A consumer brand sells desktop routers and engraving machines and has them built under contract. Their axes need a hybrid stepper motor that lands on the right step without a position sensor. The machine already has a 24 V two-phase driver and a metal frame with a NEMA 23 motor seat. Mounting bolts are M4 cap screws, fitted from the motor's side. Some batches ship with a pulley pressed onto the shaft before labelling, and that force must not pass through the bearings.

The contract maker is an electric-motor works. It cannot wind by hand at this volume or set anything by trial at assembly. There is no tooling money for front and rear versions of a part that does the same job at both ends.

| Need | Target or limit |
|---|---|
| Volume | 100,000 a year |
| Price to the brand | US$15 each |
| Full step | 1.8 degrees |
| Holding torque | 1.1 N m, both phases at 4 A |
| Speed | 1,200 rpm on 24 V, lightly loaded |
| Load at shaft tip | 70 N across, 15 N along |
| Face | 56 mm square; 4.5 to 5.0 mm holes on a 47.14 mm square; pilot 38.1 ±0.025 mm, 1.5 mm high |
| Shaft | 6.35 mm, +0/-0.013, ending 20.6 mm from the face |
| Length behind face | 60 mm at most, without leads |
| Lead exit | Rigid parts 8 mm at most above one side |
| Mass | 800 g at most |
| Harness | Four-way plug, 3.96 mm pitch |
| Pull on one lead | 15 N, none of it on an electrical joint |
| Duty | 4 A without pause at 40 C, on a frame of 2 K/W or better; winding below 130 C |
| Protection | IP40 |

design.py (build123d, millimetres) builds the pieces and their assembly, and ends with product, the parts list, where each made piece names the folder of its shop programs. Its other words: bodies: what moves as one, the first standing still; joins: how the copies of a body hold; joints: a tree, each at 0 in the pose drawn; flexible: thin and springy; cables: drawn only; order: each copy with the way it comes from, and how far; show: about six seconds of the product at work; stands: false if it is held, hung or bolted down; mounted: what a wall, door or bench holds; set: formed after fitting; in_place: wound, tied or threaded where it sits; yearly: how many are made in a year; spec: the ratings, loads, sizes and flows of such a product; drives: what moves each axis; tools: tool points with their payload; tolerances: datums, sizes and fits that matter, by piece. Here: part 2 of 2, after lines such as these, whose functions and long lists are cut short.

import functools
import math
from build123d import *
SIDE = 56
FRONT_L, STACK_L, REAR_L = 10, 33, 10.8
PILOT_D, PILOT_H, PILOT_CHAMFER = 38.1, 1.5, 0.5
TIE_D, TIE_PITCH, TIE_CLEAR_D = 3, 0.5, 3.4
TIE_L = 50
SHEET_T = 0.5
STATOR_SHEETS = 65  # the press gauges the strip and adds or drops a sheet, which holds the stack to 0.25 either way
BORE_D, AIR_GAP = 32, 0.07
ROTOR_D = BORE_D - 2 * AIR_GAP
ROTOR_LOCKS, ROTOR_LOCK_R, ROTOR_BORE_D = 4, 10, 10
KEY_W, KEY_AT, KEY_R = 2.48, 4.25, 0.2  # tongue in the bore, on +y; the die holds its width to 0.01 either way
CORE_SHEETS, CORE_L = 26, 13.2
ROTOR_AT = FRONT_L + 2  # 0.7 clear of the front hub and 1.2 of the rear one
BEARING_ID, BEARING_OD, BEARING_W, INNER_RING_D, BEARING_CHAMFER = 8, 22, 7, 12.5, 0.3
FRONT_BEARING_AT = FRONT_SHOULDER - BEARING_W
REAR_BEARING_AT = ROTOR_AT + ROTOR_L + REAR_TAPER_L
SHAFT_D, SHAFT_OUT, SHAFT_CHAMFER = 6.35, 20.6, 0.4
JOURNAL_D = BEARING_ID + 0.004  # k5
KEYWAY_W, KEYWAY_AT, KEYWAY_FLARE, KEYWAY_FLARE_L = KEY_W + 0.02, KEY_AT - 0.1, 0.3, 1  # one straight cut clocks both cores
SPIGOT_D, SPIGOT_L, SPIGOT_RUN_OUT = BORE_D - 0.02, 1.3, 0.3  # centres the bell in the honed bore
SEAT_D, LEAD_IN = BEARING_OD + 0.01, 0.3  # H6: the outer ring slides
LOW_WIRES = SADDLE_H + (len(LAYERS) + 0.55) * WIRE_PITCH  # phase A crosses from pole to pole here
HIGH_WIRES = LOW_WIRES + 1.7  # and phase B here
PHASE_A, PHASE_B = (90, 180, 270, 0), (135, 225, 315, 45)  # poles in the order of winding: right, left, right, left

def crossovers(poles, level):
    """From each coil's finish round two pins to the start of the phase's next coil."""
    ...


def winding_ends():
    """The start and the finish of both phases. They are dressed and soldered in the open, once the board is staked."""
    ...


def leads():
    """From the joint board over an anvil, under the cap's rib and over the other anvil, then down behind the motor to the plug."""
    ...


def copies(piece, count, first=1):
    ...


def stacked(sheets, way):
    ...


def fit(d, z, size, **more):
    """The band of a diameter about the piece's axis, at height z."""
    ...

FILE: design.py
def bell_fits(face, way):
    """The spigot runs true to the bearing seat, which is H6 on the bearing's size."""
    seat_band = [round(BEARING_OD + limit - SEAT_D, 3) for limit in (0, 0.013)]
    return [fit(SPIGOT_D, face + way * SPIGOT_L / 2, "js6", position=0.02), fit(SEAT_D, face - way * BEARING_W / 2, seat_band)]


FROM_FRONT, FROM_REAR = [0, -1, 0], [0, 1, 0]
STATOR_STACK = copies("Stator lamination", STATOR_SHEETS - 1) + ["Stator end lamination-1"]
CORES = [copies("Rotor lamination", CORE_SHEETS - 1, 1 + k * (CORE_SHEETS - 1)) + [f"Rotor end lamination-{k + 1}"] for k in range(2)]
COILS = [f"{hand} coil-{k}" for k in range(1, 5) for hand in ("Right", "Left")]
SHAFT_TIP = [0, -SHAFT_OUT, SIDE / 2]
PLUG = "JST VHR-4N plug, 3.96 mm pitch, 250 V 7 A, with four SVH-21T crimp contacts"

product = {
    "name": "Hybrid stepper motor, 56 mm square, 1.8 degrees, 4 A bipolar",
    "yearly": 100000,
    "pieces": {
        "Front bell": {"folder": "front_bell", "material": "aluminium A380", "finish": "aluminium"},
        "Rear bell": {"folder": "rear_bell", "material": "aluminium A380", "finish": "aluminium"},
        # The sheets' faces have their insulating coat; only the outside of the finished stack is painted
        "Stator lamination": {"folder": "stator_lamination", "material": "electrical steel M400-50A", "finish": "#1b1d22 paint"},
        "Stator end lamination": {"folder": "stator_end_lamination", "material": "electrical steel M400-50A", "finish": "#1b1d22 paint"},
        "Rotor lamination": {"folder": "rotor_lamination", "material": "electrical steel M400-50A", "finish": "steel"},
        "Rotor end lamination": {"folder": "rotor_end_lamination", "material": "electrical steel M400-50A", "finish": "steel"},
        "Shaft": {"folder": "shaft", "material": "stainless steel 303", "finish": "stainless steel"},
        "Front insulator": {"folder": "front_insulator", "material": "PA6-GF30", "finish": "#ece8dc plastic"},
        "Rear insulator": {"folder": "rear_insulator", "material": "PA6-GF30", "finish": "#c3cbbb plastic", "set": True},
        "Right coil": {"folder": "right_coil", "material": "copper", "finish": "copper", "flexible": True},
        "Left coil": {"folder": "left_coil", "material": "copper", "finish": "copper", "flexible": True},
        "Joint board": {"folder": "joint_board", "material": "FR4", "finish": "green plastic"},
        "Lead cap": {"folder": "lead_cap", "material": "PA6", "finish": "#c3cbbb plastic"},
        "Thrust shim": {"folder": "thrust_shim", "material": "stainless spring steel 301", "finish": "stainless steel"},
        "Label": {"folder": "label", "material": "PET", "finish": "light grey plastic"},
        # The magnet comes unmagnetised and is charged in the finished motor
        "Magnet": {"bought": "ring magnet 31 x 12 x 2, magnetised along, neodymium N42SH, 150 C", "material": "neodymium magnet", "finish": "nickel", "grams": 9.6},
        "Bearing inner ring": {"bought": "BEARING 608", "grams": 3},
        "Bearing outer ring": {"bought": "BEARING 608", "grams": 9},
        "Wave washer": {"bought": "wave spring washer for bearing 608, 21.6 x 17.8 x 0.3, 30 N", "material": "spring steel", "finish": "bright steel", "grams": 0.277, "flexible": True},
        "Tie screw": {"bought": "countersunk cross-recess screw DIN 965 M3x50, 4.8, zinc plated, with thread-locking patch", "material": "steel", "finish": "zinc steel", "grams": 2.4,
                      "threads": [{"male": True, "d": TIE_D, "pitch": TIE_PITCH, "from": [0, 0, -2], "to": [0, 0, -TIE_L]}]},
        "Plug": {"bought": PLUG, "material": "PA6", "finish": "white plastic", "grams": 1},
        "Plug contact": {"bought": PLUG, "material": "brass", "finish": "tin", "grams": 0.2},
    },
    # These bands keep the air gap open and the two cores half a tooth apart; pilot and output end have those of the NEMA 23 face
    "tolerances": {
        "Front bell": {"features": [*bell_fits(FRONT_L, 1), fit(PILOT_D, -PILOT_H / 3, [-0.025, 0.025])]},
        "Rear bell": {"features": bell_fits(0, -1)},
        **{sheet: {"features": [fit(BORE_D, SHEET_T / 2, "JS5")]} for sheet in ("Stator lamination", "Stator end lamination")},
        **{sheet: {"features": [fit(ROTOR_D, SHEET_T / 2, "js5"), fit(ROTOR_BORE_D, SHEET_T / 2, [0, 0.045])]} for sheet in ("Rotor lamination", "Rotor end lamination")},
        "Shaft": {"features": [fit(SHAFT_D, -SHAFT_OUT / 2, [-0.013, 0]), *(fit(JOURNAL_D, z + BEARING_W / 2, "js5") for z in (FRONT_BEARING_AT, REAR_BEARING_AT)),
                               *({"at": [way * KEYWAY_W / 2, KEY_AT + 2 * KEY_R, ROTOR_AT + CORE_L / 2], "place": 0.005} for way in (1, -1))]},
    },
    "bodies": {"frame": ["Front bell-1"], "rotor": ["Shaft-1", *CORES[0], *CORES[1], "Magnet-1", *copies("Bearing inner ring", 2)]},
    "joins": [
        *([a, b, "crimp"] for stack in (STATOR_STACK, *CORES) for a, b in zip(stack, stack[1:])),
        *([sheet, "Shaft-1", "press"] for core in CORES for sheet in core[:-2]),  # the two sheets next to the collar lie over the wheel's run-out
        *(["Magnet-1", core[-1], "glue"] for core in CORES),
        *([inner, "Shaft-1", "press"] for inner in copies("Bearing inner ring", 2)),
        ["Rear insulator-1", "Joint board-1", "stake"],
        ["Rear insulator-1", "Lead cap-1", "stake"],
        ["Label-1", "Rear bell-1", "glue"],
    ],
    "joints": [{"name": "shaft", "type": "hinge", "on": "frame", "moves": "rotor", "at": [0, 0, SIDE / 2], "axis": FROM_FRONT}],
    "drives": [{"joint": "shaft", "by": [STATOR_STACK[16], CORES[0][12]], "rated": 1.1, "peak": 1.1, "speed": 7200}],
    "tools": [{"on": "Shaft-1", "at": SHAFT_TIP, "payload_kg": 7}],  # the 70 N that the shaft may bear across its tip
    # Supply: one rail, 24 V DC, chopped to 4 A a phase by a bipolar driver outside the motor, which also takes the machine's stop circuit.
    # Phase A (0.41 ohm, 1.6 mH): plug 1, orange lead, board, the coils at 0, 270, 180 and 90 degrees, board, blue lead, plug 2.
    # Phase B: plug 3, red lead, board, the coils at 45, 315, 225 and 135 degrees, board, yellow lead, plug 4.
    # Leads (AWG 22), plug (7 A) and tracks bear the 4 A. There is no brake, encoder, sensor or fan.
    # Duty, class B: 4 A without pause needs a metal mount of 2 K/W or better (an aluminium plate of 250 x 250 x 6). At 40 C the winding then
    # reaches 112 C and the case 76 C, under the leads' 125 C and the enamel's 155 C. On an insulating bracket the driver is set to 2.8 A (103 C).
    "cables": [*leads(), *winding_ends(), *crossovers(PHASE_A, LOW_WIRES), *crossovers(PHASE_B, HIGH_WIRES)],
    "order": [
        {"group": "stator", "steps": [
            {"put": STATOR_STACK[:1]}, *stacked(STATOR_STACK[1:], FROM_REAR),
            {"put": ["Front insulator-1"], "from": FROM_FRONT, "travel": 25},
            {"put": ["Rear insulator-1"], "from": FROM_REAR, "travel": 25},
            *({"put": [name], "in_place": "wound"} for name in COILS),
            # The board comes with its leads soldered in. It is staked, and the winding's four ends are soldered onto it.
            {"put": ["Joint board-1"], "from": FROM_REAR, "travel": 10},
            # The cap slides down the leads, is pressed shut over its studs and is staked under that pressure.
            {"put": ["Lead cap-1"], "path": [[0, 5, 0], [0, 0, 15]]}]},
        {"group": "front core", "steps": [{"put": CORES[0][:1]}, *stacked(CORES[0][1:], FROM_REAR)]},
        {"group": "rear core", "steps": [{"put": CORES[1][:1]}, *stacked(CORES[1][1:], FROM_FRONT)]},
        # The cores go on as punched, with their grinding stock. When the glue has cured, this group is ground to ROTOR_D between the shaft's centres,
        # true to the journals within 0.005, then washed and oiled. Only then does it get its bearings.
        {"group": "ground rotor", "steps": [
            {"put": ["Shaft-1"]},
            {"put": ["@front core"], "from": FROM_FRONT, "travel": 50},
            {"put": ["Magnet-1"], "from": FROM_REAR, "travel": 30},
            {"put": ["@rear core"], "from": FROM_REAR, "travel": 30}]},
        {"group": "rotor", "steps": [
            {"put": ["@ground rotor"]},
            {"put": ["Bearing inner ring-1", "Bearing outer ring-1"], "from": FROM_FRONT, "travel": 35},
            {"put": ["Bearing inner ring-2", "Bearing outer ring-2"], "from": FROM_REAR, "travel": 12}]},
        {"put": ["Rear bell-1"]},
        {"put": ["Thrust shim-1"], "from": FROM_FRONT, "travel": 15},
        {"put": ["Wave washer-1"], "from": FROM_FRONT, "travel": 15},
        {"put": ["@stator"], "from": FROM_FRONT, "travel": 20},
        {"put": ["@rotor"], "from": FROM_FRONT, "travel": 50},
        {"put": ["Front bell-1"], "from": FROM_FRONT, "travel": 40},
        {"put": copies("Tie screw", 4), "from": FROM_FRONT, "travel": 55},
        {"put": ["Label-1"], "from": FROM_REAR, "travel": 10},
        {"put": ["Plug-1", *copies("Plug contact", 4)], "from": FROM_REAR, "travel": 20},
    ],
    "show": [*({"move": {"shaft": angle}, "seconds": 0.5} for angle in (1.8, 3.6, 5.4, 90, 180)),
             {"move": {"shaft": 900}, "seconds": 2, "steady": True}, {"move": {"shaft": 0}, "seconds": 2}],
    "spec": {"grams": 690, "volts": 24, "watts": 13, "ip": 40, "mates": [["Front bell-1", "NEMA 23"]],
             "loads": [{"on": "Shaft-1", "newtons": 70, "way": [0, 0, -1], "at": SHAFT_TIP}, {"on": "Shaft-1", "newtons": 15, "way": FROM_REAR, "at": SHAFT_TIP},
                       {"joint": "shaft", "newton_metres": 1.1}]},
    "stands": False,
    "mounted": ["Front bell-1"],
}
